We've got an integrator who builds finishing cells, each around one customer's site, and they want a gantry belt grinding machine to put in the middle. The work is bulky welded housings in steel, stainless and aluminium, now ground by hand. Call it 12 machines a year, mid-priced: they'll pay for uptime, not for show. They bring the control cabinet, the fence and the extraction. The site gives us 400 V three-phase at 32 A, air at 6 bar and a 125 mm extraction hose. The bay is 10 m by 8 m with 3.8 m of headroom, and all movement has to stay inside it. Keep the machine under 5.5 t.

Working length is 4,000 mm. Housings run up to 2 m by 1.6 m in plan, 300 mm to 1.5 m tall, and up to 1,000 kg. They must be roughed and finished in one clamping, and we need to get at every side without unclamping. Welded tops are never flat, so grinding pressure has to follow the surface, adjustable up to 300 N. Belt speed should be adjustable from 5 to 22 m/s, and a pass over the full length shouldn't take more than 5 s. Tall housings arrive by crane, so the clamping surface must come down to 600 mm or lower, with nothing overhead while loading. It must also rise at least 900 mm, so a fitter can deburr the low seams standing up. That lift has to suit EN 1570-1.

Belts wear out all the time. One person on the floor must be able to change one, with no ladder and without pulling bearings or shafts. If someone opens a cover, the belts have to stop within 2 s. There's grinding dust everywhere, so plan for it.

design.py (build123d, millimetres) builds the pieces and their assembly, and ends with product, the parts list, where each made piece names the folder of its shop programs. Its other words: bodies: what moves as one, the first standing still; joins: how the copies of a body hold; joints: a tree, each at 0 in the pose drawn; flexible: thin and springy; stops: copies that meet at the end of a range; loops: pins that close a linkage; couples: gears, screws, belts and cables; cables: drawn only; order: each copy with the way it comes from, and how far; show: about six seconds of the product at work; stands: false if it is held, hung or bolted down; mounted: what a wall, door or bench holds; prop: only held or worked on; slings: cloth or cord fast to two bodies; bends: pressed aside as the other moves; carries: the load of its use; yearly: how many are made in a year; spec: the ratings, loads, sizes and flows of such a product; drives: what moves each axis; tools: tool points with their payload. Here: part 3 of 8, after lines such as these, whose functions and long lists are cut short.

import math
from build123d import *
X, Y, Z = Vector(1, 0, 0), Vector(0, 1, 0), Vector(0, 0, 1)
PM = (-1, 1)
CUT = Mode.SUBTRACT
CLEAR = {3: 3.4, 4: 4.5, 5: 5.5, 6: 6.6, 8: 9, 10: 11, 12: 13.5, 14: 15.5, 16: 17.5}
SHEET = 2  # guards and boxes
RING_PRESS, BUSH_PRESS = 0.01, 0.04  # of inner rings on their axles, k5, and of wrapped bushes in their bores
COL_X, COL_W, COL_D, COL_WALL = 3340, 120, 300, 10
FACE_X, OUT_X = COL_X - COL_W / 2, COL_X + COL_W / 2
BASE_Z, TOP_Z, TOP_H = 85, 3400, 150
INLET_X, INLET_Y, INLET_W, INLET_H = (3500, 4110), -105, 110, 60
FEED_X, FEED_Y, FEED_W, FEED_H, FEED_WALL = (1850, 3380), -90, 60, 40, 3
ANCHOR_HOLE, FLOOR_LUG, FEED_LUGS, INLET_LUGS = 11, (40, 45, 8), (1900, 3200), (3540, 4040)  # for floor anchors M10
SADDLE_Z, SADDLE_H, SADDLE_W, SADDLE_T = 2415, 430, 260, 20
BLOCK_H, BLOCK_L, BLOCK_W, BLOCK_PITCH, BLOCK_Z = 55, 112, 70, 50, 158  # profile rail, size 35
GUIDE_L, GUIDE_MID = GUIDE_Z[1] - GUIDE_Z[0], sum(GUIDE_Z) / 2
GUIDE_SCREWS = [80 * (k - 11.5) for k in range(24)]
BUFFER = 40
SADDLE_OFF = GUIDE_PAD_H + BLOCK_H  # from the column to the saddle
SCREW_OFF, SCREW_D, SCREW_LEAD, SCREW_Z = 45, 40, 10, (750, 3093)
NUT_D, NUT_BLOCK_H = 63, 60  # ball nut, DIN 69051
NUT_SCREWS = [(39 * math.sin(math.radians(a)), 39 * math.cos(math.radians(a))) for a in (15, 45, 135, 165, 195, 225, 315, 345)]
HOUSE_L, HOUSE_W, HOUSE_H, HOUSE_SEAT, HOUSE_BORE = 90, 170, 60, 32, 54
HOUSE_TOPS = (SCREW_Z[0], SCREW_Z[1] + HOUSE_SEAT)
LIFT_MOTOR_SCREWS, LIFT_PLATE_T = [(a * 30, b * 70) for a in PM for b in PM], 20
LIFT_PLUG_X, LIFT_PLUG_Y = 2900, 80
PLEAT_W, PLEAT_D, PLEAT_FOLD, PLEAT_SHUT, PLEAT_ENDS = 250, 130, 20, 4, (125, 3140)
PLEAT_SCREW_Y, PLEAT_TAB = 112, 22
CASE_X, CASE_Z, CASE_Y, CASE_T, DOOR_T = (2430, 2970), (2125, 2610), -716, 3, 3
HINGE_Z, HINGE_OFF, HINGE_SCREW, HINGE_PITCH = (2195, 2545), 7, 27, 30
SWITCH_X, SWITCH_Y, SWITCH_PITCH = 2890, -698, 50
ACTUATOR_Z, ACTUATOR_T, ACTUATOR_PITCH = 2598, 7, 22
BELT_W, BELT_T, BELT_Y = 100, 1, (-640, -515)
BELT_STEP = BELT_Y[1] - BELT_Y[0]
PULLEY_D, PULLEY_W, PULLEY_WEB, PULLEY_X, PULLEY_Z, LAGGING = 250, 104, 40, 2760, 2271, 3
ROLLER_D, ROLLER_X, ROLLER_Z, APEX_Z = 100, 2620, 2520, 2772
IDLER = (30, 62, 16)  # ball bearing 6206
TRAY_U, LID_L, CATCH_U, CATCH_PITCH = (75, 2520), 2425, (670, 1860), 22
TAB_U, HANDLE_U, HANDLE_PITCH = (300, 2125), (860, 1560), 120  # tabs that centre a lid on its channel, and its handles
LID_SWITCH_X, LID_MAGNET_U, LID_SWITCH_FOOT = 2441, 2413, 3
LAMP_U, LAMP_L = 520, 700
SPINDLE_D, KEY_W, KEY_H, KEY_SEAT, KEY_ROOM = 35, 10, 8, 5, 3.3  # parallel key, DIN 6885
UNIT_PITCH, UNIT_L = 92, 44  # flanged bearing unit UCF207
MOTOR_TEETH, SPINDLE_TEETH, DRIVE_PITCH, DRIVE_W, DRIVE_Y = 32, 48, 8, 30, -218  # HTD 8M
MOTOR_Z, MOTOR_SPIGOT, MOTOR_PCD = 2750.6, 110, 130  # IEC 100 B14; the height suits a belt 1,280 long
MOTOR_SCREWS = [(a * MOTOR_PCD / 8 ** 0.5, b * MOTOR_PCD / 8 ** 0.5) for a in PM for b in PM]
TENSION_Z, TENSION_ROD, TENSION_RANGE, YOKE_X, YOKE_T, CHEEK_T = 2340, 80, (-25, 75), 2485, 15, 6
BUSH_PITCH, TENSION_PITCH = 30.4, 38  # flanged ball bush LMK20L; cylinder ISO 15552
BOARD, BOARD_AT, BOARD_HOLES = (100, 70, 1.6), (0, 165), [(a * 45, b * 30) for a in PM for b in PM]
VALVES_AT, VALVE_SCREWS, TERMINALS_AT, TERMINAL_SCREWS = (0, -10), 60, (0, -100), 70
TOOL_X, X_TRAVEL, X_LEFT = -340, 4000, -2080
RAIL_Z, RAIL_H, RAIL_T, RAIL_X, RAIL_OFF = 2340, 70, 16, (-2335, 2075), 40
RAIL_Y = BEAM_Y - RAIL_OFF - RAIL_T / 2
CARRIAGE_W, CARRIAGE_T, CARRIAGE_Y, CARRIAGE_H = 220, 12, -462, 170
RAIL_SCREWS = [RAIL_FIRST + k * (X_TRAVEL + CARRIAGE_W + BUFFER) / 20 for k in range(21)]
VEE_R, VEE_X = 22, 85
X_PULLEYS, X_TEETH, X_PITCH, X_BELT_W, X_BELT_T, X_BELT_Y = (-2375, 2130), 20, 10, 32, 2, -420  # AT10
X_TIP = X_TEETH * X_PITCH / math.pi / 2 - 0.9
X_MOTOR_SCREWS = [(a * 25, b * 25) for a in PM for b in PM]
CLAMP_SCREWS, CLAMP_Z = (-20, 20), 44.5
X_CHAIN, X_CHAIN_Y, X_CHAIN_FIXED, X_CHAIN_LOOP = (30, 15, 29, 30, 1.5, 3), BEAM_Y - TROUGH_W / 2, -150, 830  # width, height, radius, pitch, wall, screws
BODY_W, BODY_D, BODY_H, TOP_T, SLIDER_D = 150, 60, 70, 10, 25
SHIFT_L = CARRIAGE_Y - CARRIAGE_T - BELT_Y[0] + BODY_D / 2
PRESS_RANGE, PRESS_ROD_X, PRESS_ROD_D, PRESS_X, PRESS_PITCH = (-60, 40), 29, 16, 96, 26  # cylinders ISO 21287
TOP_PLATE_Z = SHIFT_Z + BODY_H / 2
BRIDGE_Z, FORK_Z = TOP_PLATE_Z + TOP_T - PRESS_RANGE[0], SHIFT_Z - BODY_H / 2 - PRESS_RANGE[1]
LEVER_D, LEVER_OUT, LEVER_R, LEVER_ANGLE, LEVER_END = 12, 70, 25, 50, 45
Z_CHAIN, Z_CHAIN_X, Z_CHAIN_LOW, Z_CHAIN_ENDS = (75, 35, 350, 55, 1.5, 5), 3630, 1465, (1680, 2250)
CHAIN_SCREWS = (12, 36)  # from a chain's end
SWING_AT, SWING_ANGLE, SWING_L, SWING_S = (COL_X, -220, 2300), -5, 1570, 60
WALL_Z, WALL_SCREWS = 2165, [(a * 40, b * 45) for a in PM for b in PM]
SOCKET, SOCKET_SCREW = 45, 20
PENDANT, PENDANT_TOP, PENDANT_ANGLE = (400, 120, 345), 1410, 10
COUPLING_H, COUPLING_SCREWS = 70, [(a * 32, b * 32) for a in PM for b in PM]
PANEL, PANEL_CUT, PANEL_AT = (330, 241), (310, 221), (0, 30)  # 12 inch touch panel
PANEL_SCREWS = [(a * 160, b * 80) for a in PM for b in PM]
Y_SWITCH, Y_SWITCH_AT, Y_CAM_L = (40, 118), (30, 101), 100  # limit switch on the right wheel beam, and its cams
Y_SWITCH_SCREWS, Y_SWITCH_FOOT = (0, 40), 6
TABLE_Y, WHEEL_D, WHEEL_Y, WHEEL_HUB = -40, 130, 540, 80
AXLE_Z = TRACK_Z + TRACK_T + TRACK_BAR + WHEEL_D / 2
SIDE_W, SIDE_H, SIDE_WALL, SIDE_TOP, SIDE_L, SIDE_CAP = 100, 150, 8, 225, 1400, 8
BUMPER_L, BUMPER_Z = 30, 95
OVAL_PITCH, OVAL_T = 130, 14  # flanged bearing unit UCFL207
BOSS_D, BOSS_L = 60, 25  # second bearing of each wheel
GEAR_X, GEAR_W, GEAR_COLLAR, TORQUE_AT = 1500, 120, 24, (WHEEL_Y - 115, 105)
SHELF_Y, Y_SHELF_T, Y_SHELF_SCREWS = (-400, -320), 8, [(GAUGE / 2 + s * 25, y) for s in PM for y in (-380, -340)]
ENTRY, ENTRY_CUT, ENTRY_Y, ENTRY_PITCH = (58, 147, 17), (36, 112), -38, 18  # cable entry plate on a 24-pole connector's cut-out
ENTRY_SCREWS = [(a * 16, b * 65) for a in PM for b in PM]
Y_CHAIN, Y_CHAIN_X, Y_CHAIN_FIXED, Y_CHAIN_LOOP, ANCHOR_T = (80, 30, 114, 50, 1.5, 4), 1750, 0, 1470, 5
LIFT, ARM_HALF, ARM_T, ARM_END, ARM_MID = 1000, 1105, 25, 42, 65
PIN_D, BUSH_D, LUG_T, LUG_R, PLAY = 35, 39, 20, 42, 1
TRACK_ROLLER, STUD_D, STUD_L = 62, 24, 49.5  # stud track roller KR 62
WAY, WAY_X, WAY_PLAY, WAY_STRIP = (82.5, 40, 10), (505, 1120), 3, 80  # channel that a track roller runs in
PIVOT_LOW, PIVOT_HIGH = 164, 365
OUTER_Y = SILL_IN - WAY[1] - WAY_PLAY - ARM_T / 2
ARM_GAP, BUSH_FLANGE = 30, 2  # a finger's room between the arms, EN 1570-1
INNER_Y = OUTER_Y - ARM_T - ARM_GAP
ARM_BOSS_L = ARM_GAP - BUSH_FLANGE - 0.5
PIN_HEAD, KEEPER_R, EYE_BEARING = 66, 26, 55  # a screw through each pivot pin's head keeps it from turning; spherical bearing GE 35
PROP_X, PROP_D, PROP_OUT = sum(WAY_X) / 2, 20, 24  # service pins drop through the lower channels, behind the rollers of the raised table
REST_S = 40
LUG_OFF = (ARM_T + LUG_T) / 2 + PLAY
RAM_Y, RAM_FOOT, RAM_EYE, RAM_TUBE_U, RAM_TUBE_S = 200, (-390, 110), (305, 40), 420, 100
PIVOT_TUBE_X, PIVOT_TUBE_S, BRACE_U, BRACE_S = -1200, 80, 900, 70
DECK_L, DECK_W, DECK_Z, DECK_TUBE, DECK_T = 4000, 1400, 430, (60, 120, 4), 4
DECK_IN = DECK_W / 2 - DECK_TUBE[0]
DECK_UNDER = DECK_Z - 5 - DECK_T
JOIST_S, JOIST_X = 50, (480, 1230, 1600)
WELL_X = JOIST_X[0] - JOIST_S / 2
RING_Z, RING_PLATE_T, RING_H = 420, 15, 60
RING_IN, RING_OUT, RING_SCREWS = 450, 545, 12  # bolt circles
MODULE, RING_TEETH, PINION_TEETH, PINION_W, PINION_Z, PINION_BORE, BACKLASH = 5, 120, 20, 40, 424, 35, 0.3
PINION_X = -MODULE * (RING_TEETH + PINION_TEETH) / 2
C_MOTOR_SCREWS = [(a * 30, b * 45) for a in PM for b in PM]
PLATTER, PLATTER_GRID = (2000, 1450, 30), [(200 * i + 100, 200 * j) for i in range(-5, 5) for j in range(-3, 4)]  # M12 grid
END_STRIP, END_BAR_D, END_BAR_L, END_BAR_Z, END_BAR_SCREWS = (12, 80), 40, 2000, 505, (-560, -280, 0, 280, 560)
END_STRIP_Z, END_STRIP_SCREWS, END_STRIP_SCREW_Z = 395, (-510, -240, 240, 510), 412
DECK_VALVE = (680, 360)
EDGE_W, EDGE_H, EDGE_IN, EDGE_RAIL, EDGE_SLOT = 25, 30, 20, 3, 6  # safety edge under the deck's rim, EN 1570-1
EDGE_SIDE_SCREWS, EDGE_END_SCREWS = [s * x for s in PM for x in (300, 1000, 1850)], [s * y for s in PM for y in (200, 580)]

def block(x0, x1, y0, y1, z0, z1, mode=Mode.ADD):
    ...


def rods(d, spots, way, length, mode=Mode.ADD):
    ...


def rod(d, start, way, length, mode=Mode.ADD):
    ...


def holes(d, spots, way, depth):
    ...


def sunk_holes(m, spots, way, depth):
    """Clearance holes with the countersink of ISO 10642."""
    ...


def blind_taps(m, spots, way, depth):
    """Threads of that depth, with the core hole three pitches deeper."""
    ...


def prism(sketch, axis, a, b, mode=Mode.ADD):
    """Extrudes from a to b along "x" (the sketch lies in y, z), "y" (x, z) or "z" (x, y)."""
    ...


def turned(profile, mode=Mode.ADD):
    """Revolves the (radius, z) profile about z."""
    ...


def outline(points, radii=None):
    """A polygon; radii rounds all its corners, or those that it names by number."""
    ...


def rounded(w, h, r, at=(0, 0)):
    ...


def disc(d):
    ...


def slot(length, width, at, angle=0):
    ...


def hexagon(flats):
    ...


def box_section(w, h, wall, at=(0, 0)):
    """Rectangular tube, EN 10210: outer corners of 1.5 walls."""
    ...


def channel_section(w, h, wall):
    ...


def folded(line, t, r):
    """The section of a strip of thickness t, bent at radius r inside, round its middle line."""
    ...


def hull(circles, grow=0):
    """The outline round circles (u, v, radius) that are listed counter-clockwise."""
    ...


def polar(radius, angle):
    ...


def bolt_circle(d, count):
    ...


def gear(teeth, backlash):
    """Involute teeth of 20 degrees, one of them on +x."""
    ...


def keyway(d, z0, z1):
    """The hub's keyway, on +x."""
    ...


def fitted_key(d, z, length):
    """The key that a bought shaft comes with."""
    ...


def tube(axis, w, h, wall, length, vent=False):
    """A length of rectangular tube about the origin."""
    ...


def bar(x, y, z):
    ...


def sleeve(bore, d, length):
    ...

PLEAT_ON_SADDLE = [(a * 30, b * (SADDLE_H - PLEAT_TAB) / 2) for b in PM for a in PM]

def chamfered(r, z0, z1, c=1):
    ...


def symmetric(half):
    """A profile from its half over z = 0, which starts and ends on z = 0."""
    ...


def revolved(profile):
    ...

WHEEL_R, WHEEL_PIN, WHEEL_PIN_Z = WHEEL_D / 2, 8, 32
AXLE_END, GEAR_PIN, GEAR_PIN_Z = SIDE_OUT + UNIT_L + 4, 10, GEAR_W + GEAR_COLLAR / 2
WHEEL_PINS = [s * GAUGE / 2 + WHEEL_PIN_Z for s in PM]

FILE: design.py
def axle(driven):
    """Cross pins carry the torque, as the axle is too long for the mill to cut key seats"""
    left, right = (-AXLE_END, GEAR_X + GEAR_W + GEAR_COLLAR) if driven else (-GEAR_X - UNIT_L, AXLE_END)
    with BuildPart() as part:
        rod(SPINDLE_D, (0, 0, left), Z, right - left)
        holes(WHEEL_PIN, [(-SPINDLE_D / 2, 0, z) for z in WHEEL_PINS], X, SPINDLE_D)
        if driven:
            holes(GEAR_PIN, [(-SPINDLE_D / 2, 0, GEAR_X + GEAR_PIN_Z)], X, SPINDLE_D)
    return part.part


def make_idle_axle():
    return axle(False)


def make_driven_axle():
    return axle(True)


# ---------------------------------------------------------------- scissors, deck and turntable


def scissor_arm(middle):
    """Along x about its middle pin: the fixed pin's bush on -x, the track roller's stud on +x."""
    with BuildPart() as part:
        prism(hull([(-ARM_HALF, 0, ARM_END), (0, 0, ARM_MID), (ARM_HALF, 0, ARM_END), (0, 0, ARM_MID)]), "y", -ARM_T / 2, ARM_T / 2)
        for x, d in ((-ARM_HALF, BUSH_D), (0, middle), (ARM_HALF, STUD_D)):
            holes(d, [(x, -ARM_T / 2, 0)], Y, ARM_T)
    return part.part


def make_inner_arm():
    return scissor_arm(PIN_D)


def make_outer_arm():
    return scissor_arm(BUSH_D)


def make_ram_tube():
    return tube("y", RAM_TUBE_S, RAM_TUBE_S, 10, 2 * INNER_Y - ARM_T, vent=True)


def make_arm_brace():
    return tube("y", BRACE_S, BRACE_S, 8, 2 * OUTER_Y - ARM_T, vent=True)


CLIP_T, CLIP_GROOVE, CLIP_D = 1.5, 1.6, 33  # circlip, DIN 471
LUG_GRIP, MIDDLE_GRIP, PIN_R = 2 * LUG_OFF + LUG_T, 2 * ARM_T + ARM_GAP, (PIN_D - 0.06) / 2


def pin(grip, head=44):
    """Its head lies over z = 0."""
    clip = -grip - 0.3
    return [(0, clip - 8), (PIN_R - 2, clip - 8), (PIN_R, clip - 6), (PIN_R, clip - CLIP_GROOVE), (CLIP_D / 2, clip - CLIP_GROOVE), (CLIP_D / 2, clip),
            (PIN_R - 0.5, clip), (PIN_R, clip + 0.5), (PIN_R, 0), (head / 2, 0), (head / 2, 5), (head / 2 - 1, 6), (0, 6)]


def make_pivot_pin():
    with BuildPart() as part:
        turned(pin(LUG_GRIP, PIN_HEAD))
        holes(CLEAR[6], [(KEEPER_R, 0, 6)], -Z, 6)
    return part.part


PROP_PIN = [(0, -95), (PROP_D / 2 - 2.2, -95), (PROP_D / 2 - 0.2, -91), (PROP_D / 2 - 0.2, 0), (15, 0), (15, 23), (13, 25), (0, 25)]


def make_prop_pin():
    return revolved(PROP_PIN)


def make_arm_boss():
    """Keeps the arms apart, and is reamed with its arm after welding."""
    with BuildPart() as part:
        add(sleeve(PIN_D, BOSS_D, ARM_BOSS_L))
        holes(6, [(BOSS_D / 2, 0, ARM_BOSS_L / 2)], -X, BOSS_D / 2)
    return part.part


def make_deck_rest():
    """The lowered deck stands on four of these, not on the oil."""
    return bar(REST_S, REST_S, DECK_UNDER - JOIST_S - SIDE_TOP)


def make_middle_pin():
    return revolved(pin(MIDDLE_GRIP))


def make_deck_rail():
    w, h, wall = DECK_TUBE
    with BuildPart() as part:
        prism(box_section(w, h, wall), "x", -DECK_L / 2, DECK_L / 2)
        holes(4, [(DECK_VALVE[0], -w / 2, DECK_VALVE[1] + s * 25 - DECK_Z + h / 2) for s in PM], Y, wall)
        holes(12, [(DECK_VALVE[0], -w / 2, DECK_VALVE[1] - DECK_Z + h / 2)], Y, w)
        holes(5, [(x, EDGE_IN - w / 2, -h / 2) for x in EDGE_SIDE_SCREWS], Z, wall)
    return part.part


def make_deck_end():
    w, h, wall = DECK_TUBE
    with BuildPart() as part:
        add(tube("y", w, h, wall, 2 * DECK_IN, vent=True))
        holes(5, [(w / 2 - EDGE_IN, y, -h / 2) for y in EDGE_END_SCREWS], Z, wall)
        holes(6, [(w / 2, y, END_STRIP_SCREW_Z - DECK_Z + h / 2) for y in END_STRIP_SCREWS], -X, wall)
    return part.part


def make_deck_joist():
    return tube("y", JOIST_S, JOIST_S, 5, 2 * DECK_IN, vent=True)


def make_deck_sheet():
    return bar(DECK_L / 2 - DECK_TUBE[0] - WELL_X, 2 * DECK_IN, DECK_T)


WAY_TOP = PIVOT_HIGH + TRACK_ROLLER / 2 + WAY[2]


def make_deck_track():
    return bar(JOIST_X[1] - JOIST_X[0] - JOIST_S, WAY_STRIP, DECK_UNDER - WAY_TOP)


def make_roller_channel():
    with BuildPart() as part:
        prism(channel_section(*WAY), "x", (WAY_X[0] - WAY_X[1]) / 2, (WAY_X[1] - WAY_X[0]) / 2)
        holes(PROP_D, [(0, WAY[0] / 2, PROP_OUT)], -Y, WAY[0])
    return part.part


def make_ring_plate():
    with BuildPart() as part:
        block(-WELL_X, WELL_X, -DECK_IN, DECK_IN, -RING_PLATE_T, 0)
        holes(380, [(0, 0, 0)], -Z, RING_PLATE_T)
        holes(12, [(x, y, 0) for x, y in bolt_circle(RING_IN, RING_SCREWS)], -Z, RING_PLATE_T)
        holes(70, [(PINION_X, 0, 0)], -Z, RING_PLATE_T)
        sunk_holes(8, [(PINION_X + x, y, 0) for x, y in C_MOTOR_SCREWS], -Z, RING_PLATE_T)
    return part.part


def make_end_strip():
    t, h = END_STRIP
    with BuildPart() as part:
        block(-t / 2, t / 2, -DECK_W / 2, DECK_W / 2, 0, h)
        blind_taps(6, [(0, y, h) for y in END_BAR_SCREWS], -Z, 14)
        sunk_holes(6, [(t / 2, y, END_STRIP_SCREW_Z - END_STRIP_Z) for y in END_STRIP_SCREWS], -X, t)
    return part.part


END_BAR_GAP, END_PIN_Y = END_BAR_Z - END_BAR_D / 2 - END_STRIP_Z - END_STRIP[1], 15 - END_BAR_L / 2


def make_bar_spacer():
    with BuildPart() as part:
        block(-8, 8, -30, 30, 0, END_BAR_GAP)
        holes(CLEAR[6], [(0, 0, 0)], Z, END_BAR_GAP)
    return part.part


def make_end_bar():
    with BuildPart() as part:
        rod(END_BAR_D, (0, -END_BAR_L / 2, 0), Y, END_BAR_L)
        holes(CLEAR[6], [(0, y, END_BAR_D / 2) for y in END_BAR_SCREWS], -Z, END_BAR_D)
        holes(12, [(0, END_PIN_Y, END_BAR_D / 2)], -Z, END_BAR_D)
    return part.part


PINION_R = MODULE * (PINION_TEETH + 2) / 2
PINION_BLANK = symmetric([(0, 0), (PINION_R, PINION_W / 2), (PINION_BORE / 2 + 1, PINION_W / 2), (PINION_BORE / 2, PINION_W / 2 - 1), (0, 0)])


def make_pinion():
    with BuildPart() as part:
        prism(gear(PINION_TEETH, BACKLASH), "z", -PINION_W / 2, PINION_W / 2)
        turned(symmetric([(0, 0), (PINION_BORE / 2, PINION_W / 2 - 1), (PINION_BORE / 2 + 1, PINION_W / 2), (0, PINION_W / 2), (0, 0)]), CUT)
        keyway(PINION_BORE, -PINION_W / 2, PINION_W / 2)
    return part.part


def make_platter():
    w, d, t = PLATTER
    with BuildPart() as part:
        prism(rounded(w, d, 10), "z", 0, t)
        sunk_holes(10, [(x, y, t) for x, y in bolt_circle(RING_OUT, RING_SCREWS)], -Z, t)
        holes(12, [(x, y, t) for x, y in PLATTER_GRID if math.hypot(x, y) > 350], -Z, t)
    return part.part


# ---------------------------------------------------------------- standard parts
# Grub screws, shaft end screws and all screws of the belt unit go in with medium thread lock.

HEAD = {3: (5.5, 2.5), 5: (8.5, 4), 6: (10, 5), 8: (13, 6), 10: (16, 8), 12: (18, 10), 14: (21, 12), 16: (24, 14)}  # ISO 4762: head, key
BUTTON_HEAD = {3: (5.7, 1.65, 2), 4: (7.6, 2.2, 2.5), 5: (9.5, 2.75, 3), 6: (10.5, 3.3, 4), 8: (14, 4.4, 5), 10: (17.5, 5.5, 6)}  # ISO 7380: head, height, key
HEX_HEAD = {8: (13, 5.3)}  # ISO 4017: flats, height
NUT = {3: (5.5, 2.4), 5: (8, 4.7), 6: (10, 5.2), 10: (16, 8.4), 12: (18, 10.8), 14: (21, 12.8), 16: (24, 14.8), 24: (36, 21.5)}  # ISO 4032: flats, height


def cap_screw(m, length):
    d, key = HEAD[m]
    with BuildPart() as part:
        turned([(0, -length), (m / 2, -length), (m / 2, 0), (d / 2, 0), (d / 2, 0.9 * m), (d / 2 - 0.1 * m, m), (0, m)])
        prism(hexagon(key), "z", 0.45 * m, m, CUT)
    return part.part


def button_screw(m, length):
    d, h, key = BUTTON_HEAD[m]
    with BuildPart() as part:
        turned([(0, -length), (m / 2, -length), (m / 2, 0), (d / 2, 0), (d / 2, 0.2 * h), (0.42 * d, 0.6 * h), (0.65 * key, h), (0, h)])
        prism(hexagon(key), "z", 0.4 * h, h, CUT)
    return part.part


def sunk_screw(m, length):
    with BuildPart() as part:
        turned([(0, -length), (m / 2, -length), (m / 2, -0.62 * m), (1.12 * m, 0), (0, 0)])
        prism(hexagon(BUTTON_HEAD[m][2]), "z", -0.4 * m, 0, CUT)
    return part.part


def hex_screw(m, length):
    flats, height = HEX_HEAD[m]
    with BuildPart() as part:
        rod(m, (0, 0, 0), -Z, length)
        prism(hexagon(flats), "z", 0, height)
    return part.part


def set_screw(m, length):
    with BuildPart() as part:
        turned([(0, -length), (m / 2 - 1, -length), (m / 2, 1 - length), (m / 2, 0), (0, 0)])
        prism(hexagon(m / 2), "z", -0.4 * length, 0, CUT)
    return part.part


def nut(m, height=None):
    with BuildPart() as part:
        prism(hexagon(NUT[m][0]), "z", 0, height or NUT[m][1])
        holes(m, [(0, 0, 0)], Z, height or NUT[m][1])
    return part.part


def make_weld_nut():
    with BuildPart() as part:
        prism(rounded(24, 13, 1), "z", 0, 1.5)
        rod(8, (0, 0, 0), Z, 4.2)
        holes(5, [(0, 0, 0)], Z, 4.2)
    return part.part


def grommet(wall, w, h=None, r=None):
    """For a round hole or a window: the head lies on z = 0, and the lip catches behind the wall."""
    shape = lambda grow: rounded(w + 2 * grow, h + 2 * grow, r + grow) if h else disc(w + 2 * grow)
    with BuildPart() as part:
        prism(shape(4), "z", 0, 1.5)
        prism(shape(0), "z", -wall, 0)
        prism(shape(0.8), "z", -wall - 2, -wall)
        prism(shape(-3), "z", -wall - 2, 1.5, CUT)
    return part.part


def pierce(place, reach, z0, z1):
    """A hole for each cable that passes within reach of that place's origin."""
    for way in CABLES:
        points = [(place.inverse() * Pos(*at)).position for _, at, _ in way["through"]]
        for a, b in zip(points, points[1:]):
            if a.Z * b.Z < 0 and (at := a + (b - a) * (a.Z / (a.Z - b.Z))).length < reach:
                holes(way["d"] + 0.2, [(at.X, at.Y, z0)], Z, z1 - z0)


def membrane(wall, d, place=None):
    """A grommet that is closed; its skin grips each cable that is pushed through."""
    with BuildPart() as part:
        add(grommet(wall, d))
        rod(d, (0, 0, -2.5), Z, 4)
        if place:
            pierce(place, d / 2, -2.5, 1.5)
    return part.part


def make_entry_plate():
    """A split frame with a rubber insert for each cable, drawn as one piece"""
    w, h, t = ENTRY
    with BuildPart() as part:
        prism(rounded(w, h, 5), "z", 0, t)
        holes(CLEAR[5], [(x, y, 0) for x, y in ENTRY_SCREWS], Z, t)
        pierce(ENTRY_AT, ENTRY_CUT[1] / 2, 0, t)
    return part.part


def make_duct_bush():
    w, h = FEED_W - 2 * FEED_WALL, FEED_H - 2 * FEED_WALL
    with BuildPart() as part:
        prism(rounded(FEED_W, FEED_H, 5), "x", 0, 3)
        prism(rounded(w + 0.3, h + 0.3, 2), "x", -15, 0)
        prism(rounded(w - 5, h - 5, 3), "x", -15, 3, CUT)
    return part.part


def spring_pin(d, length):
    """ISO 8752, as it sits in its hole, with the slot closed."""
    return revolved([(0.31 * d, 0), *chamfered(d / 2, 0, length), (0.31 * d, length)])


def wrapped_bush(shaft, bore, length):
    return sleeve(shaft + 0.05, bore + BUSH_PRESS, length)


def make_middle_bush():
    with BuildPart() as part:
        rod(BUSH_D + BUSH_PRESS, (0, 0, 0), -Z, ARM_T)
        rod(BUSH_D + 8, (0, 0, 0), Z, BUSH_FLANGE)
        holes(PIN_D + 0.05, [(0, 0, BUSH_FLANGE)], -Z, ARM_T + BUSH_FLANGE)
    return part.part


def make_eye_bearing():
    """Ball and outer ring are drawn as one"""
    return sleeve(PIN_D, EYE_BEARING + 0.02, ARM_T)


def inner_ring(bore, d, width):
    return sleeve(bore, bore + 0.32 * (d - bore), width)


def outer_ring(bore, d, width):
    return sleeve(bore + 0.32 * (d - bore) + 0.4, d, width)


def parallel_key(length):
    """On its seat at x = 0, along z."""
    with BuildPart() as part:
        prism(slot(length, KEY_W, (0, 0), 90), "x", 0, KEY_H)
    return part.part


def make_circlip():
    with BuildPart() as part:
        turned([(CLIP_D / 2, 0), (20.5, 0), (20.5, CLIP_T), (CLIP_D / 2, CLIP_T)])
        block(0, 24, -3, 3, 0, CLIP_T, CUT)
    return part.part


def sector(r, a0, a1, z0, z1, mode=Mode.ADD):
    """A stop finger, or the pocket that it swings in."""
    with BuildSketch() as sketch:
        with BuildLine():
            Polyline(polar(r, a0), (0, 0), polar(r, a1))
            ThreePointArc(polar(r, a0), polar(r, (a0 + a1) / 2), polar(r, a1))
        make_face()
    prism(sketch.sketch, "z", z0, z1, mode)


def make_levelling_mount():
    with BuildPart() as part:
        prism(rounded(100, 100, 8), "z", 0, 8)
        turned([(0, 8), (30, 8), (16, 20), (8, 20), (8, BASE_Z + 8), (0, BASE_Z + 8)])
        prism(hexagon(22), "z", 20, 32)
        holes(ANCHOR_HOLE, [(s * 36, s * 36, 0) for s in PM], Z, 8)  # for floor anchors
    return part.part


def make_rail_foot():
    return revolved([(0, 0), (25, 0), (25, 4), (10, 9), (5, 9), (5, 48), (0, 48)])


# ---------------------------------------------------------------- bought units of the Z axis

RAIL_SECTION = [(-h, s * w) for s in PM for h, w in [(0, 17), (12, 17), (15, 12.5), (19, 12.5), (22, 17), (27, 17), (29, 15)][::s]]
LIFT_NUT_Z = SADDLE_Z - NUT_BLOCK_H / 2
LIFT_MOTOR_Z, LIFT_SHAFT_L = HOUSE_TOPS[1] + LIFT_PLATE_T, 84
SCREW_TOP = LIFT_MOTOR_Z + LIFT_SHAFT_L - 1


def make_lift_rail():
    with BuildPart() as part:
        prism(outline(RAIL_SECTION), "z", -GUIDE_L / 2, GUIDE_L / 2)
        holes(9, [(-29, 0, z) for z in GUIDE_SCREWS], X, 29)
        holes(14, [(-29, 0, z) for z in GUIDE_SCREWS], X, 12)
    return part.part


BLOCK_TAPS = [(-BLOCK_H, a * BLOCK_PITCH / 2, b * BLOCK_PITCH / 2) for a in PM for b in PM]


def make_lift_block():
    with BuildPart() as part:
        block(-BLOCK_H, -7.5, -BLOCK_W / 2, BLOCK_W / 2, -40, 40)
        block(2 - BLOCK_H, -7.5, 1 - BLOCK_W / 2, BLOCK_W / 2 - 1, -BLOCK_L / 2, BLOCK_L / 2)
        prism(outline(RAIL_SECTION), "z", -BLOCK_L / 2, BLOCK_L / 2, CUT)
        holes(8, BLOCK_TAPS, X, 12)
    return part.part


def buffer(height):
    with BuildPart() as part:
        prism(rounded(BUFFER, BUFFER, 3), "z", 0, height)
        holes(9, [(0, 0, height)], -Z, height)
        holes(15, [(0, 0, height)], -Z, 10)
    return part.part


def make_ball_screw():
    (low, high), r, journal = SCREW_Z, SCREW_D / 2, IDLER[0] / 2
    with BuildPart() as part:
        turned([(0, low - 21), (journal, low - 21), (journal, low), (r, low), (r, high), (journal, high), (journal, LIFT_MOTOR_Z), (10, LIFT_MOTOR_Z), (10, SCREW_TOP), (0, SCREW_TOP)])
        fitted_key(20, LIFT_MOTOR_Z + LIFT_SHAFT_L / 2, 56)
        holes(10, [(0, 0, SCREW_TOP)], -Z, 24)
    return part.part


def make_lift_gear_shaft():
    with BuildPart() as part:
        add(sleeve(20, 44, LIFT_SHAFT_L))
        keyway(20, 0, LIFT_SHAFT_L)
    return part.part


def make_ball_nut():
    with BuildPart() as part:
        rod(93, (0, 0, 0), -Z, 14)
        block(-35, 35, -50, 50, -14, 0, Mode.INTERSECT)
        rod(NUT_D, (0, 0, 0), Z, 79)
        holes(SCREW_D, [(0, 0, -14)], Z, 93)
        holes(9, [(x, y, 0) for x, y in NUT_SCREWS], -Z, 14)
    return part.part


def make_lift_gear_motor():
    """The motor, with its brake and encoder, comes off the gearbox inboard, by the four screws of its flange."""
    with BuildPart() as part:
        prism(rounded(HOUSE_L - 4, HOUSE_W, 6), "z", 0, 12)
        prism(rounded(HOUSE_L - 4, 100, 8), "z", 12, 95)
        prism(rounded(90, 90, 14, (0, 50)), "x", -310, -43)
        prism(rounded(124, 90, 8, (0, 50)), "x", -57, -43)
        rods(10, [(-57, a * 54, 50 + b * 30) for a in PM for b in PM], -X, 6)
        rod(84, (-310, 0, 50), -X, 70)
        block(LIFT_PLUG_X - FACE_X + SCREW_OFF - 15, LIFT_PLUG_X - FACE_X + SCREW_OFF + 15, 30, 95, 30, 60)
        holes(44.2, [(0, 0, 0)], Z, 95)
        holes(9, [(x, y, 0) for x, y in LIFT_MOTOR_SCREWS], Z, 12)
    return part.part


def pleated_cover(fixed, moving, pleats, stacked=0):
    """From the column's face, with a steel frame and tabs at each end; its ends are given as heights. Stacked pleats lie shut on the saddle."""
    way = math.copysign(1, moving - fixed)
    shape = lambda fold, wall: [(0, s * (PLEAT_W / 2 - fold - w)) if end else (fold + w - PLEAT_D, s * (PLEAT_W / 2 - fold - w))
                                for w, order in ((0, 1), (wall, -1)) for s, end in [(-1, 1), (-1, 0), (1, 0), (1, 1)][::order]]
    span = abs(moving - fixed) - 4 - PLEAT_SHUT * stacked
    heights = [fixed + way * (2 + span * min(k / (2 * pleats), 1) + PLEAT_SHUT * max(k / 2 - pleats, 0)) for k in range(2 * (pleats + stacked) + 1)]
    folds = [Wire.make_polygon([(min(x, -1), y, z) for x, y in shape(PLEAT_FOLD * (k % 2), 2)]) for k, z in enumerate(heights)]
    inboard = -SADDLE_OFF - SADDLE_T
    with BuildPart() as part:
        add(Solid.make_loft(folds, ruled=True))
        for end, z in ((fixed, fixed + way * 2), (moving, moving - way * 2)):
            prism(outline(shape(0, PLEAT_D + inboard)), "z", end, z)
        block(inboard - 2, inboard, -45, 45, moving, moving + way * PLEAT_TAB)
        holes(CLEAR[5], [(inboard, y, moving + way * PLEAT_TAB / 2) for y, _ in PLEAT_ON_SADDLE[:2]], -X, 2)
        for s in PM:
            block(-2, 0, s * (PLEAT_W / 2 - 25), s * PLEAT_W / 2, fixed, fixed - way * PLEAT_TAB)
            holes(CLEAR[5], [(0, s * PLEAT_SCREW_Y, fixed - way * PLEAT_TAB / 2)], -X, 2)
    return part.part


def make_lower_pleated_cover():
    return pleated_cover(PLEAT_ENDS[0], SADDLE_Z - SADDLE_H / 2, 52)


def make_upper_pleated_cover():
    return pleated_cover(PLEAT_ENDS[1], SADDLE_Z + SADDLE_H / 2, 11, 36)


def chain_holes(size, legs, walls):
    """The end brackets' holes: in the outer wall (1) or the inner one (-1) of each leg."""
    _, h, r, *_ = size
    return [(Vector(u - leg, v * (r + side * h / 2), 0), Y * (-v * side)) for leg, v, side in zip(legs, PM, walls) for u in CHAIN_SCREWS]


def cable_chain(size, legs, walls):
    """Its loop turns about z at the origin; the legs run toward -x, the first on -y."""
    w, h, r, pitch, wall, m = size

    def band(t):
        with BuildSketch() as sketch:
            with BuildLine():
                for k in (r - t / 2, r + t / 2):
                    Line((-legs[0], -k), (0, -k))
                    ThreePointArc((0, -k), (k, 0), (0, k))
                    Line((0, k), (-legs[1], k))
                for leg, v in zip(legs, PM):
                    Line((-leg, v * (r - t / 2)), (-leg, v * (r + t / 2)))
            make_face()
        return sketch.sketch

    bend = max(2, round(math.pi * r / pitch))
    links = [Pos(-k * pitch, v * r) for leg, v in zip(legs, PM) for k in range(1, int((leg - 50) / pitch) + 1)]
    links += [Rot(0, 0, 180 * (k + 0.5) / bend) * Pos(0, -r) for k in range(bend)]
    with BuildPart() as part:
        prism(band(h), "z", -w / 2, w / 2)
        prism(band(h - 2 * wall), "z", wall - w / 2, w / 2 - wall, CUT)
        with Locations(*links):
            Box(0.3 * pitch, h + 4, w - 2 * wall - 2, mode=CUT)
        for spot, way in chain_holes(size, legs, walls):
            holes(CLEAR[m], [spot], way, wall)
            holes(12, [spot + way * h], -way, wall)
    return part.part


Z_CHAIN_LEGS = ([end - Z_CHAIN_LOW for end in Z_CHAIN_ENDS], (1, 1))
X_CHAIN_LEGS = ((X_CHAIN_LOOP - X_CHAIN_FIXED, X_CHAIN_LOOP - TOOL_X + 24), (1, -1))
Y_CHAIN_LEGS = ((Y_CHAIN_LOOP - Y_CHAIN_FIXED, Y_CHAIN_LOOP - TABLE_Y - SHELF_Y[0]), (1, -1))

# ---------------------------------------------------------------- bought units of the belt unit

UNIT_SCREW_Z = 39


def make_spindle_bearing():
    with BuildPart() as part:
        prism(rounded(117, 117, 12), "z", 0, 16)
        rod(90, (0, 0, 0), Z, 34)
        holes(46.4, [(0, 0, 0)], Z, 34)
        holes(14, [(a * UNIT_PITCH / 2, b * UNIT_PITCH / 2, 0) for a in PM for b in PM], Z, 16)
    return part.part


def make_axle_bearing():
    with BuildPart() as part:
        prism(hull([(0, -OVAL_PITCH / 2, 15), (0, 0, 45), (0, OVAL_PITCH / 2, 15), (0, 0, 45)]), "z", 0, OVAL_T)
        rod(86, (0, 0, 0), Z, 34)
        holes(46.4, [(0, 0, 0)], Z, 34)
        holes(16, [(0, s * OVAL_PITCH / 2, 0) for s in PM], Z, OVAL_T)
    return part.part


def insert_ring():
    with BuildPart() as part:
        rod(46, (0, 0, 1), Z, UNIT_L - 1)
        holes(SPINDLE_D, [(0, 0, 0)], Z, UNIT_L)
        holes(6, [(-23, 0, UNIT_SCREW_Z)], X, 8)
    return part.part


def make_belt_motor():
    """Its flange lies on z = 0, and the terminal box faces +y."""
    with BuildPart() as part:
        turned([(0, -420), (80, -420), (96, -404), (96, -245), (82, -245), (82, -20), (80, -15), (80, 0), (MOTOR_SPIGOT / 2, 0), (MOTOR_SPIGOT / 2, 3.5), (0, 3.5)])
        with Locations((0, 0, -135)), PolarLocations(88, 28):
            Box(16, 4, 220)
        prism(rounded(100, 100, 10, (0, -90)), "y", 70, 135)
        with Locations((0, 0, -420)), PolarLocations(48, 12):
            Box(44, 9, 8, mode=CUT)
        holes(30.2, [(0, 0, 3.5)], -Z, 43.5)
        holes(8, [(x, y, 0) for x, y in MOTOR_SCREWS], -Z, 15)
    return part.part


def make_belt_motor_shaft():
    with BuildPart() as part:
        turned([(0, -40), (15, -40), (15, 0), (14, 0), (14, 60), (0, 60)])
        fitted_key(28, 32, 50)
    return part.part


def tip_radius(teeth):
    return teeth * DRIVE_PITCH / math.pi / 2 - 0.7


def toothed_pulley(teeth, tip, width, bore, keyed=True):
    """With its flanges, about the middle of the belt; the set screw's hole starts in a tooth gap."""
    with BuildPart() as part:
        rod(2 * tip, (0, 0, -width / 2), Z, width)
        with PolarLocations(tip, teeth):
            Box(5, 4.5, width, mode=CUT)
        for s in PM:
            rod(2 * tip + 8, (0, 0, s * width / 2), Z * s, 1.5)
        holes(bore, [(0, 0, -width)], Z, 2 * width)
        if keyed:
            keyway(bore, -width, width)
            holes(6, [(-tip, 0, 0)], X, tip)
    return part.part


def belt(circles, t, width):
    """Round pulleys (x, z, radius); teeth are left off"""
    with BuildPart() as part:
        prism(hull(circles, t), "y", -width / 2, width / 2)
        prism(hull(circles), "y", -width / 2, width / 2, CUT)
    return part.part


def make_drive_belt():
    return belt([(0, 0, tip_radius(SPINDLE_TEETH)), (0, MOTOR_Z - PULLEY_Z, tip_radius(MOTOR_TEETH))], 2.2, DRIVE_W)


def make_carriage_belt():
    return belt([(x, 0, X_TIP) for x in X_PULLEYS], X_BELT_T, X_BELT_W)


ROLLERS = [(ROLLER_X, ROLLER_Z), (0, APEX_Z), (-ROLLER_X, ROLLER_Z)]


def make_abrasive_belt():
    return belt([(s * PULLEY_X, 0, PULLEY_D / 2) for s in PM] + [(x, z - PULLEY_Z, ROLLER_D / 2) for x, z in ROLLERS], BELT_T, BELT_W)


TENSION_TAPS = [(a * TENSION_PITCH / 2, b * TENSION_PITCH / 2, 0) for a in PM for b in PM]
YOKE_REACH, TENSION_L = YOKE_X - CASE_X[0], 205


def make_tension_cylinder():
    with BuildPart() as part:
        prism(rounded(54, 54, 5), "z", -TENSION_L, 0)
        rod(35, (0, 0, 0), Z, 21)
        holes(16.1, [(0, 0, 21)], -Z, 180)
        holes(6, TENSION_TAPS, -Z, 16)
    return part.part


def make_tension_piston():
    return revolved([(0, -130), (8, -130), (8, YOKE_REACH), (6, YOKE_REACH), (6, YOKE_REACH + 24), (0, YOKE_REACH + 24)])


def make_ball_bush():
    with BuildPart() as part:
        prism(rounded(42, 42, 5), "z", 0, 8)
        rod(32, (0, 0, 0), -Z, 72)
        holes(20.04, [(0, 0, 8)], -Z, 80)
        holes(5.5, [(a * BUSH_PITCH / 2, b * BUSH_PITCH / 2, 0) for a in PM for b in PM], Z, 8)
    return part.part


def make_vee_rail():
    h, t = RAIL_H / 2, RAIL_T / 2
    with BuildPart() as part:
        prism(outline([(t, t - h), (t, h - t), (1, h - 1), (-1, h - 1), (-t, h - t), (-t, t - h), (-1, 1 - h), (1, 1 - h)]), "x", *RAIL_X)
        holes(9, [(x, -t, 0) for x in RAIL_SCREWS], Y, RAIL_T)
        holes(14, [(x, -t, 0) for x in RAIL_SCREWS], Y, 9)
    return part.part


VEE_OFF = RAIL_Y - CARRIAGE_Y


def make_vee_roller_stud():
    return revolved([(0, -22), (5, -22), (5, 0), (10, 0), (10, VEE_OFF - 9.1), (8, VEE_OFF - 9.1), (8, VEE_OFF + 9), (0, VEE_OFF + 9)])


def make_vee_roller():
    return revolved([(r, VEE_OFF + z) for r, z in [(8.05, -9), (VEE_R + 6, -9), (VEE_R + 6, -6), (VEE_R, 0), (VEE_R + 6, 6), (VEE_R + 6, 9), (8.05, 9)]])

def make_carriage_gear_motor():
    with BuildPart() as part:
        rod(84, (0, 0, 0), -Z, 100)
        prism(rounded(70, 70, 14), "z", -270, -100)
        rod(50, (0, 0, 0), Z, 4)
        holes(20.2, [(0, 0, 4)], -Z, 34)
        holes(6, [(x, y, 0) for x, y in X_MOTOR_SCREWS], -Z, 12)
    return part.part


def make_carriage_gear_shaft():
    with BuildPart() as part:
        rod(20, (0, 0, -30), Z, 75)
        fitted_key(20, 26, 32)
    return part.part


def make_idler_stud():
    with BuildPart() as part:
        turned([(0, -22), (6, -22), (6, 0), (13, 0), (13, 1.9), (9.95, 1.9), (9.95, 38), (0, 38)])
        prism(hexagon(10), "z", 30, 38, CUT)
    return part.part


def make_belt_clamp():
    with BuildPart() as part:
        block(-30, 30, 0, X_BELT_W + 4, 22, CLAMP_Z + 7.5)
        block(-30, 30, 2, X_BELT_W + 2, X_TIP, X_TIP + X_BELT_T, CUT)
        holes(5, [(x, 0, CLAMP_Z) for x in CLAMP_SCREWS], Y, 16)
    return part.part


PRESS_TAPS = [(a * PRESS_PITCH / 2, b * PRESS_PITCH / 2, 0) for a in PM for b in PM]
PISTON_L = BRIDGE_Z - TOP_PLATE_Z


def make_press_cylinder():
    with BuildPart() as part:
        prism(rounded(40, 40, 5), "z", -139, 0)
        holes(10.1, [(0, 0, 0)], -Z, 134)
        holes(5, PRESS_TAPS, -Z, 12)
    return part.part


def make_press_piston():
    return revolved([(0, -70), (5, -70), (5, PISTON_L), (3, PISTON_L), (3, PISTON_L - 12), (0, PISTON_L - 12)])


SHIFT_CAP = SHIFT_L - BODY_D - BELT_STEP


def make_shift_cylinder():
    return revolved([(0, -11), (6, -11), (6, 0), (12, 0), (12, SHIFT_CAP), (8.5, SHIFT_CAP), (8.5, SHIFT_L), (6, SHIFT_L), (6, SHIFT_L + 17), (0, SHIFT_L + 17)])


def make_lever_knob():
    with BuildPart() as part:
        Sphere(20)
        holes(LEVER_D, [(0, 0, 3)], -Z, 25)
    return part.part


DOOR_SWING, LATCH_TURN = 110, 90


def make_hinge_leaf():
    """About its pin; the housing's side lies at x = -HINGE_OFF."""
    with BuildPart() as part:
        block(-HINGE_OFF, 0, 0, HINGE_SCREW + 10, -25, 25)
        rod(13, (0, 0, -25), Z, 50)
        block(-HINGE_OFF - 1, 7, -7, 7.5, -10, 10, CUT)
        rod(6, (0, 0, -10), Z, 20)
        holes(CLEAR[5], [(0, HINGE_SCREW, s * HINGE_PITCH / 2) for s in PM], -X, HINGE_OFF)
    return part.part


def make_door_leaf():
    with BuildPart() as part:
        block(-HINGE_SCREW - 10, -11, 0, HINGE_OFF, -25, 25)
        block(-11, 0, 0, HINGE_OFF - 1, -9.8, 9.8)
        rod(13, (0, 0, -9.8), Z, 19.6)
        sector(12, 60 - DOOR_SWING, 90 - DOOR_SWING, -9.8, 9.8)
        holes(6.1, [(0, 0, -10)], Z, 20)
        holes(CLEAR[5], [(-HINGE_SCREW, 0, s * HINGE_PITCH / 2) for s in PM], Y, HINGE_OFF)
    return part.part


def make_latch_case():
    with BuildPart() as part:
        turned([(6.05, -11), (11, -11), (11, 0), (14, 0), (14, 4), (6.05, 4)])
        sector(10, 0, 30 + LATCH_TURN, 0, 4, CUT)
    return part.part


def make_latch_handle():
    with BuildPart() as part:
        rod(12, (0, 0, -12), Z, 46)
        sector(9.8, 0, 30, 0.1, 4)
        prism(slot(62, 13, (24, 0)), "z", 26, 34)
        block(-4, 4, -4, 4, -16, -12)
    return part.part


def make_latch_tongue():
    with BuildPart() as part:
        prism(slot(45, 16, (14.5, 0)), "z", -16, -12)
        block(-4, 4, -4, 4, -16, -12, CUT)
    return part.part


def two_screw_case(length, width, height, pitch, m, foot):
    """A housing along x, with a screw through a foot at each end."""
    with BuildPart() as part:
        prism(rounded(pitch + 4 * m, min(width, 30), 3), "z", 0, foot)
        prism(rounded(length, width, 3), "z", 0, height)
        holes(CLEAR[m], [(s * pitch / 2, 0, 0) for s in PM], Z, height)
    return part.part


def make_door_switch():
    with BuildPart() as part:
        add(two_screw_case(34, 30, 60, SWITCH_PITCH, 5, 6))
        rod(22, (0, 0, 60), Z, 25)
    return part.part


def make_door_actuator():
    with BuildPart() as part:
        prism(rounded(34, 40, 3, (0, 13)), "z", 0, ACTUATOR_T)
        holes(CLEAR[3], [(s * ACTUATOR_PITCH / 2, 0, 0) for s in PM], Z, ACTUATOR_T)
    return part.part


def make_lid_catch():
    """Catch and keeper are drawn shut, as one piece"""
    with BuildPart() as part:
        prism(rounded(26, 44, 4), "z", 0, 2)
        for s in PM:
            block(s * 7, s * 11, -18, 18, 2, 10)
        block(-7, 7, -4, 4, 4, 10)
        holes(CLEAR[5], [(0, s * CATCH_PITCH / 2, 0) for s in PM], Z, 2)
    return part.part


def make_lid_handle():
    half = HANDLE_PITCH / 2
    with BuildPart() as part:
        prism(folded([(-half, 0), (-half, 32), (half, 32), (half, 0)], 12, 8), "y", -10, 10)
        holes(5, [(s * half, 0, 0) for s in PM], Z, 12)
    return part.part


def make_lid_switch():
    """The switch and its actuator have the same case."""
    return two_screw_case(34, 18, 13, SWITCH_PITCH, 5, LID_SWITCH_FOOT)


def make_work_lamp():
    return two_screw_case(LAMP_L, 60, 36, LAMP_L + 24, 6, 4)


def make_valve_bank():
    with BuildPart() as part:
        add(two_screw_case(100, 90, 35, 2 * VALVE_SCREWS, 5, 6))
        with Locations((0, 0, 52)), GridLocations(24, 1, 4, 1):
            Box(18, 80, 36)
    return part.part


def make_terminal_strip():
    with BuildPart() as part:
        add(two_screw_case(128, 66, 30, 2 * TERMINAL_SCREWS, 5, 2))
        with Locations((0, 0, 36)), GridLocations(5.2, 1, 24, 1):
            Box(4.4, 36, 14)
    return part.part


def make_valve_board():
    with BuildPart() as part:
        Box(*BOARD, align=(Align.CENTER, Align.CENTER, Align.MIN))
        holes(3.2, [(x, y, 0) for x, y in BOARD_HOLES], Z, BOARD[2])
    return part.part


STANDOFF = 10


def standoff(m, length=STANDOFF):
    with BuildPart() as part:
        prism(hexagon(NUT[m][0]), "z", 0, length)
        rod(m, (0, 0, 0), -Z, m + 3)
        holes(m, [(0, 0, length)], -Z, length - 3)
    return part.part


def panel_part(head):
    """A part for a 22.5 mm hole: its head's profile, thread M22 and works."""
    return revolved([(0, -42), (10, -42), (10, -14), (11, -14), (11, 0), *head])


def make_twin_button():
    """Two keys in an oval bezel."""
    with BuildPart() as part:
        add(panel_part(BUTTON[:2] + [(0, 8)]))
        prism(slot(50, 28, (0, 0), 90), "z", 0, 8)
        prism(slot(44, 22, (0, 0), 90), "z", 8, 12)
        block(-11, 11, -0.5, 0.5, 9, 12, CUT)
    return part.part


BUTTON, STOP_BUTTON = [(14, 0), (14, 8), (11, 9), (11, 12), (0, 12)], [(15, 0), (15, 8), (9, 10), (9, 20), (19, 22), (19, 30), (12, 35), (0, 36)]
GAUGE_HEAD, KNOB_HEAD = [(31, 0), (31, 14), (27, 14), (27, 10), (0, 10)], [(18, 0), (18, 8), (15, 9), (14, 42), (0, 42)]
TOGGLE_HEAD = [(14, 0), (14, 8), (4, 10), (5, 36), (0, 37)]


def make_air_service_unit():
    """Shut-off valve, filter, regulator and gauge; its plate lies on y = 0."""
    with BuildPart() as part:
        block(-42, 42, -4, 0, 20, 48)
        block(-45, 45, -55, -4, -25, 22)
        rod(26, (-95, -30, 0), X, 170)
        rod(42, (-95, -30, 0), X, 24)
        rod(36, (-20, -30, -25), -Z, 85)
        rod(26, (24, -30, -25), -Z, 22)
        rod(40, (-20, -55, 0), -Y, 16)
        rods(26, [(0, -34, 22)], Z, 34)
        rod(16, (62, -30, 0), -Z, 55)
        holes(CLEAR[6], [(s * 30, 0, 35) for s in PM], -Y, 4)
    return part.part


INLET_TAPS = [(-15, s * 35, INLET_H - SHEET) for s in PM]


def make_machine_connector():
    with BuildPart() as part:
        prism(rounded(INLET_W - 2 * SHEET, INLET_H - 2 * SHEET, 2, (0, INLET_H / 2)), "x", -40, 0)
        prism(rounded(INLET_W, INLET_H, 5, (0, INLET_H / 2)), "x", 0, 25)
        holes(5, INLET_TAPS, -Z, 10)
    return part.part


# ---------------------------------------------------------------- bought units of the pendant

SWING_RANGE, PENDANT_RANGE, WAY_D = (-2, 95), (-90, 90), 34
WALL_Y, WALL_MID = -COL_D / 2 - SWING_AT[1], WALL_Z - SWING_AT[2]


def spigot_taps(way):
    return [(way * (SOCKET + SOCKET_SCREW) + X * (s * (SWING_S / 2 - 3)), X * -s) for s in PM]


def spigot(way):
    """A socket's collar and the spigot that goes into the tube, along -y or -z."""
    axis = "y" if way.Y else "z"
    prism(rounded(SWING_S + 6, SWING_S + 6, 12), axis, -SOCKET, -10)
    prism(rounded(SWING_S - 6.2, SWING_S - 6.2, 7), axis, -SOCKET - 35, -SOCKET)
    for spot, into in spigot_taps(way):
        holes(5, [spot], into, 12)


def knuckle():
    """The bend of an elbow or swivel, with the cover over its cable way."""
    half, bend, root = SWING_S / 2 + 3, 42, -20
    side = lambda grow, start: outline([(start, start), (half + grow, start), (half + grow, half + grow), (start, half + grow)], {2: bend + grow})
    prism(side(0, root), "x", -half, half)
    fillet([edge for edge in edges() if abs(edge.center().X) > half - 1 and min(edge.center().Y, edge.center().Z) > root + 1], 12)
    prism(side(1.5, root + 5), "x", 13 - half, half - 13)


def make_wall_joint():
    with BuildPart() as part:
        prism(rounded(114, 120, 10, (0, WALL_MID)), "y", WALL_Y - 12, WALL_Y)
        block(-32, 32, 0, WALL_Y, WALL_MID - 32, WALL_MID + 32)
        rod(68, (0, 0, WALL_MID - 32), Z, -WALL_MID - 33)
        rod(56, (0, 0, WALL_MID), -Y, 37)  # cover over the cable way
        holes(50.1, [(0, 0, -65)], -Z, 30)
        sector(30, SWING_ANGLE + SWING_RANGE[0], SWING_ANGLE + SWING_RANGE[1] + 20, -73, -65, CUT)
        holes(WAY_D, [(0, 0, -65)], -Z, -65 - WALL_MID + WAY_D / 2)
        holes(WAY_D, [(0, WALL_Y, WALL_MID)], -Y, WALL_Y)
        holes(CLEAR[8], [(x, WALL_Y, WALL_MID + z) for x, z in WALL_SCREWS], -Y, 12)
    return part.part


def make_wall_swivel():
    with BuildPart() as part:
        knuckle()
        spigot(-Y)
        rod(64, (0, 0, -65), Z, 45)
        rod(50, (0, 0, -94), Z, 29)
        sector(29.8, 0, 20, -72.8, -65)
        holes(WAY_D, [(0, 0, WAY_D / 2)], -Z, 120)
        holes(WAY_D, [(0, 0, 0)], -Y, 90)
    return part.part


def make_arm_elbow():
    with BuildPart() as part:
        knuckle()
        spigot(-Y)
        spigot(-Z)
        holes(WAY_D, [(0, 0, WAY_D / 2)], -Z, 120)
        holes(WAY_D, [(0, 0, 0)], -Y, 90)
    return part.part


def make_pendant_coupling():
    """Drawn upside down, about the middle of the end face that meets the flange."""
    with BuildPart() as part:
        spigot(-Z)
        rod(66, (0, 0, -10), Z, 10)
        holes(50.1, [(0, 0, 0)], -Z, 25)
        sector(30, SWING_ANGLE - PENDANT_ANGLE - PENDANT_RANGE[1] - 20, SWING_ANGLE - PENDANT_ANGLE - PENDANT_RANGE[0], -8, 0, CUT)
        holes(WAY_D, [(0, 0, 0)], -Z, 90)
    return part.part


def make_coupling_flange():
    top = COUPLING_H - SOCKET
    with BuildPart() as part:
        prism(rounded(84, 84, 10), "z", 0, 8)
        rod(66, (0, 0, 8), Z, top - 8)
        rod(50, (0, 0, top), Z, 24)
        sector(29.8, 0, 20, top, top + 7.8)
        rod(10, (30, 0, top - 8), X, 24)  # clamp lever
        rod(6, (50, 0, top - 8), Z, 24)
        holes(WAY_D, [(0, 0, 0)], Z, top + 24)
        holes(CLEAR[5], [(x, y, 0) for x, y in COUPLING_SCREWS], Z, 8)
    return part.part


SCREEN, TIE_OFF, TIE_Z = (270, 170), 20, 88


def make_cable_tie():
    """On an adhesive base, about the two cables."""
    with BuildPart() as part:
        block(-14, 14, TIE_OFF - SHEET - 3, TIE_OFF - SHEET, -14, 14)
        block(-4, 4, 0, TIE_OFF - SHEET, -2.5, 2.5)
        prism(slot(17, 11, (3, 0)), "z", -2.5, 2.5)
        prism(slot(14, 8, (3, 0)), "z", -2.5, 2.5, CUT)
    return part.part


def make_touch_panel():
    with BuildPart() as part:
        prism(rounded(*PANEL, 4), "z", 0, 6)
        prism(rounded(PANEL_CUT[0] - 1, PANEL_CUT[1] - 1, 3), "z", -60, 0)
        prism(rounded(SCREEN[0] + 3, SCREEN[1] + 3, 2), "z", 4, 6, CUT)
        holes(3, [(x, y, 0) for x, y in PANEL_SCREWS], Z, 5)
    return part.part


def make_touch_screen():
    with BuildPart() as part:
        prism(rounded(*SCREEN, 1), "z", 4, 6)
    return part.part


STRAP_X, STRAP_DROP = -198, 105


def make_hand_unit_strap():
    """Hangs over the pendant's corner; drawn about the middle of the pendant's back."""
    _, d, h = PENDANT
    loop = lambda g: [(-d - 4 - g, h / 2 + g), (-d - 4 - g, -h / 2), (-d / 2 - 10 - g, -h / 2 - STRAP_DROP - g), (-d / 2 + 10 + g, -h / 2 - STRAP_DROP - g), (1 + g, -h / 2), (1 + g, h / 2 + g)]
    with BuildPart() as part:
        prism(outline(loop(3)), "x", STRAP_X - 11, STRAP_X + 11)
        block(STRAP_X - 22, STRAP_X + 30, -d - 12, 9, 0, h / 2 + 16)
        prism(outline(loop(0)), "x", STRAP_X - 22, STRAP_X + 30, CUT)
    return part.part


def make_hand_unit():
    """Hangs from its top, with its keys toward +x."""
    with BuildPart() as part:
        prism(rounded(60, 85, 10, (20, 0)), "z", -250, 0)
        rods(16, [(50, s * 20, -30 - 28 * k) for s in PM for k in range(6)], X, 8)
        rod(30, (50, 0, -215), X, 22)
        for s in PM:
            prism(rounded(60, 240, 22, (66, -125)), "y", s * 34, s * 42)
        prism(rounded(34, 212, 12, (68, -125)), "y", 33, 43, CUT)
        prism(rounded(34, 212, 12, (68, -125)), "y", -43, -33, CUT)
    return part.part


# ---------------------------------------------------------------- bought units of the table


def make_trolley_buffer():
    return revolved([(0, -SIDE_CAP), (4, -SIDE_CAP), (4, 0), (20, 0), (20, BUMPER_L - 6), (16, BUMPER_L), (0, BUMPER_L)])


def make_trolley_gear_motor():
    """About the axle, which runs along x."""
    y, z = TORQUE_AT[0] - WHEEL_Y, TORQUE_AT[1] - AXLE_Z
    with BuildPart() as part:
        prism(rounded(140, 190, 15, (0, 25)), "x", 0, GEAR_W)
        block(0, 12, y - 22, -60, z - 20, z + 20)
        rod(130, (72, -70, 62), -Y, 320)
        holes(52.2, [(0, 0, 0)], X, GEAR_W)
        holes(CLEAR[12], [(0, y, z)], X, 12)
    return part.part


def make_trolley_gear_shaft():
    with BuildPart() as part:
        add(sleeve(SPINDLE_D, 52, GEAR_W + GEAR_COLLAR))
        holes(GEAR_PIN, [(-26, 0, GEAR_PIN_Z)], X, 52)
    return part.part


def make_axle_encoder():
    """On the axle that isn't driven, so that it counts no slip; its arm goes to the torque block"""
    arm = (TORQUE_AT[1] - AXLE_Z, WHEEL_Y - TORQUE_AT[0])
    with BuildPart() as part:
        prism(hull([(0, 0, 40), (*arm, 16)]), "z", 0, 12)
        rod(90, (0, 0, 0), Z, 32)
        holes(46.4, [(0, 0, 0)], Z, 32)
        holes(CLEAR[12], [(*arm, 0)], Z, 12)
    return part.part


def make_limit_switch():
    with BuildPart() as part:
        prism(rounded(*Y_SWITCH, 3), "z", 0, Y_SWITCH[0])
        holes(CLEAR[5], [(0, z, 0) for z in Y_SWITCH_SCREWS], Z, Y_SWITCH[0])
        holes(12, [(0, z, Y_SWITCH_FOOT) for z in Y_SWITCH_SCREWS], Z, Y_SWITCH[0])
    return part.part


def make_cord_eye():
    with BuildPart() as part:
        turned([(0, -11), (3, -11), (3, 0), (7, 0), (7, 5), (0, 5)])
        rod(24, (0, -2, 14), Y, 4)
        holes(15, [(0, -3, 14)], Y, 6)
    return part.part


def make_cord_switch():
    with BuildPart() as part:
        prism(rounded(66, 90, 6, (-20, 0)), "z", 0, 40)
        holes(CLEAR[6], [(-u, 0, 0) for u in (0, 40)], Z, 40)
    return part.part
